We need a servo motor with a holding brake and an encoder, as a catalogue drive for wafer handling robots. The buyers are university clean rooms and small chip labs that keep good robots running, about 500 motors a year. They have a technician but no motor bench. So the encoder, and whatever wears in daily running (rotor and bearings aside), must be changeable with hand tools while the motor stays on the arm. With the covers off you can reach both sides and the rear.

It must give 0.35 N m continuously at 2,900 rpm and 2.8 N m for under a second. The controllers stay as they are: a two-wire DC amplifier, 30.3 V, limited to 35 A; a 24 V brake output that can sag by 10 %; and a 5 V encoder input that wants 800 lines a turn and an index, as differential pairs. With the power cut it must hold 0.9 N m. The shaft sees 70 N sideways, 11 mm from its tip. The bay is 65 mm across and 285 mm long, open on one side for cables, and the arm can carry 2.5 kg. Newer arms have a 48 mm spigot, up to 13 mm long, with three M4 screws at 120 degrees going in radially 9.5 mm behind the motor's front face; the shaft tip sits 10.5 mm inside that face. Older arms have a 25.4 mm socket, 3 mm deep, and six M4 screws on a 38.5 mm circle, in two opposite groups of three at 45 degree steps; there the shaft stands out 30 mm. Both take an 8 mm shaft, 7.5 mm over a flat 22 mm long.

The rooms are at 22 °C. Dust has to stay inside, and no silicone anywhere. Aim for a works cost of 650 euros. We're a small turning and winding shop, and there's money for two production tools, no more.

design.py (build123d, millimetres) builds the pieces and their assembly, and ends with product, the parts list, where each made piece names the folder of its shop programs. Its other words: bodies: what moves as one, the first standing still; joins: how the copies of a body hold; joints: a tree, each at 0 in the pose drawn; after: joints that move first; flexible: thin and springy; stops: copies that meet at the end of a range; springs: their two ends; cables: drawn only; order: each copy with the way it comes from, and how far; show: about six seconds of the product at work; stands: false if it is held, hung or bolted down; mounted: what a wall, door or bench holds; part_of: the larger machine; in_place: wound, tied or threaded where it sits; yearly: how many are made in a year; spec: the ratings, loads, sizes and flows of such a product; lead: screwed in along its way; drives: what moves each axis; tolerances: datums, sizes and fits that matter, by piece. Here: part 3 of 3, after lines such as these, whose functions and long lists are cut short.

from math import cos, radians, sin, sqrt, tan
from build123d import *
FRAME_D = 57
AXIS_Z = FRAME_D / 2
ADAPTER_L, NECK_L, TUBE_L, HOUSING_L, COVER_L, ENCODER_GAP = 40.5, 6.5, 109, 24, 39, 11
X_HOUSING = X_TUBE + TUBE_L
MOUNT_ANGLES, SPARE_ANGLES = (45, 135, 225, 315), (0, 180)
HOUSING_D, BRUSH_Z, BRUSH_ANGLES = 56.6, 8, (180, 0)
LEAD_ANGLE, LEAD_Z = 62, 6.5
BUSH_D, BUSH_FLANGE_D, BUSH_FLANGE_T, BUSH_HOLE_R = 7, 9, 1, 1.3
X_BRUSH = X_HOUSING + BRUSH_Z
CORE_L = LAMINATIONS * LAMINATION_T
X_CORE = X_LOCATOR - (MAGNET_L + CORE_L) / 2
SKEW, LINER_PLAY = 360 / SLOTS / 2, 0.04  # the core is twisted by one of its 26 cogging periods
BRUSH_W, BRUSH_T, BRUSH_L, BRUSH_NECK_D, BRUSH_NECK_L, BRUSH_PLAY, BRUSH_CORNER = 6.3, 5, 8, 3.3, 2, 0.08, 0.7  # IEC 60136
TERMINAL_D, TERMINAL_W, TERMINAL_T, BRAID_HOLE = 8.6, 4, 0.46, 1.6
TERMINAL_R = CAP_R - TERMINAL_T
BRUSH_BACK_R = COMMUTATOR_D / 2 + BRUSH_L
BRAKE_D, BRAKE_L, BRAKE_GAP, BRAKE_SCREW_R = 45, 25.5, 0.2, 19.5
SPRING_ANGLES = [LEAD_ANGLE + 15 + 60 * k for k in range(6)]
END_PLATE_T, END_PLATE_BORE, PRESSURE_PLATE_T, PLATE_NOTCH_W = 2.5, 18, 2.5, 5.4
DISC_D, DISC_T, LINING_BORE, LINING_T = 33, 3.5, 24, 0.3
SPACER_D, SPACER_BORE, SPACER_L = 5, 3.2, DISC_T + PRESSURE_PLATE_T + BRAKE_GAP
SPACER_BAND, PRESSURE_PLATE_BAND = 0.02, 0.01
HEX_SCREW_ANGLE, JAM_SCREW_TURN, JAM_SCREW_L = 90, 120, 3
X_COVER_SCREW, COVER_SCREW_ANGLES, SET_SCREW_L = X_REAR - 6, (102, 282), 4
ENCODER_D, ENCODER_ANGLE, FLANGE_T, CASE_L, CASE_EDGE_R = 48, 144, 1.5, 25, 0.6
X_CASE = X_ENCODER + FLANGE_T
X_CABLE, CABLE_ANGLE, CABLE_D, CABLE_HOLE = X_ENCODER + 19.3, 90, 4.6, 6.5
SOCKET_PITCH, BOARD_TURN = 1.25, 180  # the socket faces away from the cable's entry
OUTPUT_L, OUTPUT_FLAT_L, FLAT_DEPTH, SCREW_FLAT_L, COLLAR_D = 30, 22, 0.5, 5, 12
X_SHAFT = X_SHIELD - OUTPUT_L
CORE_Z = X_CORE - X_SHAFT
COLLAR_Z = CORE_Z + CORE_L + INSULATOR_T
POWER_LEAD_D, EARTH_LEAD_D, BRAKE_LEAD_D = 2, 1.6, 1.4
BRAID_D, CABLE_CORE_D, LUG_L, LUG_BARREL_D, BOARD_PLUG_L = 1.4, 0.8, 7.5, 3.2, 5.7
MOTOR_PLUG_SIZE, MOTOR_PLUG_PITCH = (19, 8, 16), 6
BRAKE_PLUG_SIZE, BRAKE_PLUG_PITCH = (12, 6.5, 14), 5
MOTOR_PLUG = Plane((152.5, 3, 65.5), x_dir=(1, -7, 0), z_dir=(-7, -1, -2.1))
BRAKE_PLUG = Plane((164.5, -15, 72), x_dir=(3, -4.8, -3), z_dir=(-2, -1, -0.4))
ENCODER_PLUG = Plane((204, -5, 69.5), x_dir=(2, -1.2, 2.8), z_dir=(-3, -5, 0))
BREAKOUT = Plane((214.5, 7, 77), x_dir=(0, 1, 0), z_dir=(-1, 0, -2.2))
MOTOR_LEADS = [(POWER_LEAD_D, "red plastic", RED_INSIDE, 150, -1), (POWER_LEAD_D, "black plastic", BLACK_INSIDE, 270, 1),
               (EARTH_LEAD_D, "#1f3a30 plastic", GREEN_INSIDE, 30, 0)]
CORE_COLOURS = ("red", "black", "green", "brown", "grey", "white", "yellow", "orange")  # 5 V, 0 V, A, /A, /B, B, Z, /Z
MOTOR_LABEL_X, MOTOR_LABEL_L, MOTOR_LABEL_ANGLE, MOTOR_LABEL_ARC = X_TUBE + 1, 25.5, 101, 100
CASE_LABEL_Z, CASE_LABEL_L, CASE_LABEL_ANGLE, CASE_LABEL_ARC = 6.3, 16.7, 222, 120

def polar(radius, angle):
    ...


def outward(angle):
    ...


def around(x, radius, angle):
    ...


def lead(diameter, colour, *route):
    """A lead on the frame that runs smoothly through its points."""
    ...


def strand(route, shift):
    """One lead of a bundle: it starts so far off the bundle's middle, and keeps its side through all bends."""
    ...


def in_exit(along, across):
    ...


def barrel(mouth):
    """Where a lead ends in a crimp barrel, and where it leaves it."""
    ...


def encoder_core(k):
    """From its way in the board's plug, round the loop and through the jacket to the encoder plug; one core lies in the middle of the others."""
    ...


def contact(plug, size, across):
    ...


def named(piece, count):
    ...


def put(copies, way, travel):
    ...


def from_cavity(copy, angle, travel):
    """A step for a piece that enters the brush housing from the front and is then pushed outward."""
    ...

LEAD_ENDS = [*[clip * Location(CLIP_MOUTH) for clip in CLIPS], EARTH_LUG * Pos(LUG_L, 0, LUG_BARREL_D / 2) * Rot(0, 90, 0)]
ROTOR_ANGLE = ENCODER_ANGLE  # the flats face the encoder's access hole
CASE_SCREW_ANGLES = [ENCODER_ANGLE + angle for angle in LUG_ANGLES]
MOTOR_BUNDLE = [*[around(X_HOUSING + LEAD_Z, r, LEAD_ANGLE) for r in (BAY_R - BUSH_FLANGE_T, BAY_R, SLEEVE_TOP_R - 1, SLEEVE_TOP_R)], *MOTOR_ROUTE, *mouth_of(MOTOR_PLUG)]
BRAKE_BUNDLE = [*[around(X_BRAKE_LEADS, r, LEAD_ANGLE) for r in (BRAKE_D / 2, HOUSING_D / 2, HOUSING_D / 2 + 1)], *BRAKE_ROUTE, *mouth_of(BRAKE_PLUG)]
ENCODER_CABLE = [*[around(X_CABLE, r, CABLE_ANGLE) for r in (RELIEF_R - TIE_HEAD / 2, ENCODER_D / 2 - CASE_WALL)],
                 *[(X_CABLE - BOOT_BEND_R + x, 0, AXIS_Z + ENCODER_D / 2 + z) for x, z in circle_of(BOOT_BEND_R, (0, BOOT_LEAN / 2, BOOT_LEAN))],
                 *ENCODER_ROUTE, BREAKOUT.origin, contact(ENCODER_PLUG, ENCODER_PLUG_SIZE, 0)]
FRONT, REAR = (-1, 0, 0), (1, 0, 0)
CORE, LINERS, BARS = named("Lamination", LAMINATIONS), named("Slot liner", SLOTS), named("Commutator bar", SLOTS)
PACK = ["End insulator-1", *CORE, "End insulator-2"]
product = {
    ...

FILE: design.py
    # Rails, all from the robot's controller, which is left out:
    #   armature  30.3 V, 4.3 A, 35 A for under a second: servo amplifier > motor plug > red lead (1.3 mm2, ETFE) > clip > guide >
    #             terminal > braid > brush > commutator > winding, and back the same way by the black lead; the green lead earths the frame.
    #             The brushes carry 14 A/cm2, and 115 at the peak, which warms the leads by 4 K and the braids by 6 K a second.
    #   brake     24 V, 0.37 A: brake output > brake plug with its varistor > two grey leads > coil
    #   encoder   5 V, 0.15 A: encoder input > encoder plug > screened cable > eight cores (5 V, 0 V, A, B, Z in pairs) > board plug > board
    #   fuses     each rail is fused or current-limited in the controller
    #   stop      the controller's stop button cuts armature and brake rails, and the springs clamp the disc
    # Each braid is soldered to its terminal. It has 6 of slack, so that the spring lifts the terminal 3 clear of the open holder,
    # but is drawn straight
    "cables": [
        *[lead(diameter, colour, *barrel(end), *[around(X_HOUSING + z, r, angle) for z, r, angle in inside],
               *strand(MOTOR_BUNDLE, in_exit(*polar(BUSH_HOLE_R, hole))), contact(MOTOR_PLUG, MOTOR_PLUG_SIZE, way * MOTOR_PLUG_PITCH))
          for (diameter, colour, inside, hole, way), end in zip(MOTOR_LEADS, LEAD_ENDS)],
        *[lead(BRAKE_LEAD_D, "#3c3c3c plastic", *strand(BRAKE_BUNDLE, in_exit(side * BRAKE_LEAD_D / 2, 0)),
               contact(BRAKE_PLUG, BRAKE_PLUG_SIZE, -side * BRAKE_PLUG_PITCH / 2)) for side in (1, -1)],
        lead(CABLE_D, "black rubber", *ENCODER_CABLE),
        *[lead(CABLE_CORE_D, f"{colour} plastic", *encoder_core(k)) for k, colour in enumerate(CORE_COLOURS)],
        *[lead(BRAID_D, "copper", around(X_BRUSH, BRUSH_BACK_R + BRUSH_NECK_L, angle), around(X_BRUSH, TERMINAL_R + TERMINAL_T / 2, angle)) for angle in BRUSH_ANGLES],
    ],
    "order": [
        # The sheets are stacked on an arbor, against a slanted blade in one slot's mouth, and bonded under load.
        {"group": "core pack", "steps": [{"put": PACK[:1]}, *[put(copy, FRONT, 5) for copy in PACK[1:]]]},
        # The press holds the pack by a slot's mouth and the commutator by a gap. The track is skimmed on the journals after varnishing.
        {"group": "armature", "steps": [
            {"put": ["Shaft-1"]},
            put("@core pack", FRONT, COLLAR_Z + 5), put("Front shaft tube-1", FRONT, CORE_Z + 5), put("Rear shaft tube-1", REAR, 100),
            {**put(LINERS, FRONT, COLLAR_Z + 5), "lead": 360 / SKEW * CORE_L, "at": [X_CORE, 0, AXIS_Z]},
            put(["Commutator core-1", *BARS], REAR, 90),
            {"put": ["Winding-1"], "in_place": "wound"},
            {"put": ["Banding-1"], "in_place": "wound"},
            put(["Main bearing inner-1", "Main bearing outer-1"], FRONT, 45)]},
        {"group": "field", "steps": [{"put": ["Magnet tube-1"]}, put("Magnet locator-1", FRONT, TUBE_L), put(named("Magnet", 2), FRONT, TUBE_L)]},
        *[{"group": f"holder {k}", "steps": [{"put": [f"Brush sleeve-{k}"]}, put(f"Brush guide-{k}", outward(angle), 20)]} for k, angle in enumerate(BRUSH_ANGLES, 1)],
        {"group": "brake magnet", "steps": [
            {"put": ["Brake body-1"]}, put("Brake coil-1", FRONT, 15), put(named("Brake spring", len(SPRING_ANGLES)), FRONT, 15)]},
        # The cable is threaded through the cover and tied before its cores go into the board's plug.
        {"group": "encoder cap", "steps": [
            {"put": ["Encoder cover-1"]}, put("Cable boot-1", outward(CABLE_ANGLE), 10), {"put": ["Relief tie-1"], "in_place": "tied"}]},
        # The hub stands on the back of its collar, and a sleeve presses each bearing on by its inner ring.
        {"group": "encoder spindle", "steps": [
            {"put": ["Encoder hub-1"]}, *[put([f"Encoder bearing inner-{k}", f"Encoder bearing outer-{k}"], FRONT, 20) for k in (2, 1)]]},
        # The spindle slides into the base without force, and its outer rings are bonded there.
        {"group": "encoder", "steps": [
            {"put": ["Encoder base-1"]}, put("@encoder spindle", REAR, 20), put("Code disc-1", REAR, 10),
            put("Tether-1", FRONT, 10), put(named("Lug screw", 2), FRONT, 10),
            put(["Spacer-4", "Spacer-5"], REAR, 10), put("Encoder board-1", REAR, 10), put("Board socket-1", REAR, 10),
            put(named("Board screw", 2), REAR, 20), put("Board plug-1", outward(CABLE_ANGLE + BOARD_TURN), 20), put("@encoder cap", REAR, 30),
            *[put(f"Case screw-{k}", outward(angle), 10) for k, angle in enumerate(CASE_SCREW_ANGLES, 1)]]},

        {"put": ["Brush housing-1"]},
        put("Dowel-1", FRONT, 15), put("Earth lug-1", FRONT, 25), put("Earth screw-1", FRONT, 30),
        *[put(f"@holder {k}", outward(angle), 20) for k, angle in enumerate(BRUSH_ANGLES, 1)], put(["Set screw-4", "Set screw-5"], FRONT, 10),
        from_cavity("Lead bush-1", LEAD_ANGLE, 10), *[from_cavity(f"Brush clip-{k}", angle, 6) for k, angle in enumerate(BRUSH_ANGLES, 1)],
        {"put": ["Relief tie-2"], "in_place": "tied"}, put("Lead guard-1", FRONT, 25),
        put(["Main bearing inner-2", "Main bearing outer-2"], REAR, 15), put("Bore ring-1", REAR, 10),
        put("@armature", FRONT, 90), put("Shaft ring-1", REAR, 60), put("@field", FRONT, 150),
        put("Wave washer-1", FRONT, 40), put("End shield-1", FRONT, 45), put(named("Tie bolt", 2), FRONT, 160),
        *[put(f"{piece}-{k}", outward(angle), 25) for k, angle in enumerate(BRUSH_ANGLES, 1) for piece in ("Brush", "Brush spring", "Brush terminal", "Brush cap")],
        put("Brake hub-1", REAR, 60), put("Set screw-1", outward(ROTOR_ANGLE), 30), put("Jam screw-1", outward(ROTOR_ANGLE + JAM_SCREW_TURN), 30),
        put("Brake end plate-1", REAR, 60), put("Friction disc-1", REAR, 60), put("Brake pressure plate-1", REAR, 60), put(named("Spacer", 3), REAR, 60),
        put("@brake magnet", REAR, 60), put(named("Brake screw", 3), REAR, 60), put("Grommet-1", outward(LEAD_ANGLE), 10), put("Rear cover-1", REAR, 60),
        put("Encoder mount-1", REAR, 40), put(named("Mount screw", 3), REAR, 40),
        *[put(f"Set screw-{k}", outward(angle), 10) for k, angle in enumerate(COVER_SCREW_ANGLES, 2)],
        # The shaft centres the encoder by its hub; the tether is screwed down where it then lies, and only keeps the case from turning.
        put("@encoder", REAR, 25), put(named("Tether screw", 2), REAR, 45), put("Hub screw-1", outward(ROTOR_ANGLE), 30),
        put("Adapter-1", FRONT, 35), put(named("Adapter screw", len(MOUNT_ANGLES)), FRONT, 50),
        put("Motor label-1", outward(MOTOR_LABEL_ANGLE), 20), put("Encoder label-1", outward(CASE_LABEL_ANGLE), 20),
        # Each boot is threaded on its leads while wide and shrunk after its plug is crimped on, but goes in here as shrunk
        put("Motor plug boot-1", MOTOR_PLUG.y_dir, 30), put("Motor plug-1", MOTOR_PLUG.z_dir, 17),
        put("Brake plug boot-1", BRAKE_PLUG.z_dir, 30), put("Brake plug-1", BRAKE_PLUG.z_dir, 10),
        put("Breakout sleeve-1", -BREAKOUT.z_dir, 30), put("Encoder plug-1", ENCODER_PLUG.z_dir, 20),
        {"put": ["Lead tie-1", "Coil tie-1"], "in_place": "tied"},
    ],
    "show": [
        {"move": {"brake": BRAKE_GAP}, "seconds": 0.5},
        {"move": {"shaft": 1080}, "seconds": 2.5},
        {"move": {"shaft": 0}, "seconds": 2.5},
        {"move": {"brake": 0}, "seconds": 0.5},
    ],

    # These two lengths set the brake's air gap.
    "tolerances": {
        piece: {"general": "ISO 2768-mK", "datums": [[radius, 0, 0]], "features": [{"at": [radius, 0, length], "place": band}]}
        for piece, radius, length, band in (("Spacer", (SPACER_D + SPACER_BORE) / 4, SPACER_L, SPACER_BAND),
                                            ("Brake pressure plate", (DISC_D + LINING_BORE) / 4, PRESSURE_PLATE_T, PRESSURE_PLATE_BAND))},
    "spec": {
        "grams": 2100,
        "size": [X_CASE + CASE_L, FRAME_D, None],
        "volts": 30.3,
        "watts": 130,
        "loads": [{"joint": "shaft", "newton_metres": 2.8}, {"on": "Shaft-1", "newtons": 70, "way": [0, 0, -1], "at": [X_SHAFT + OUTPUT_FLAT_L / 2, 0, AXIS_Z]}],
        "mates": [["End shield-1", "PCD 38.5"], ["Adapter-1", "M4"]],
    },
}
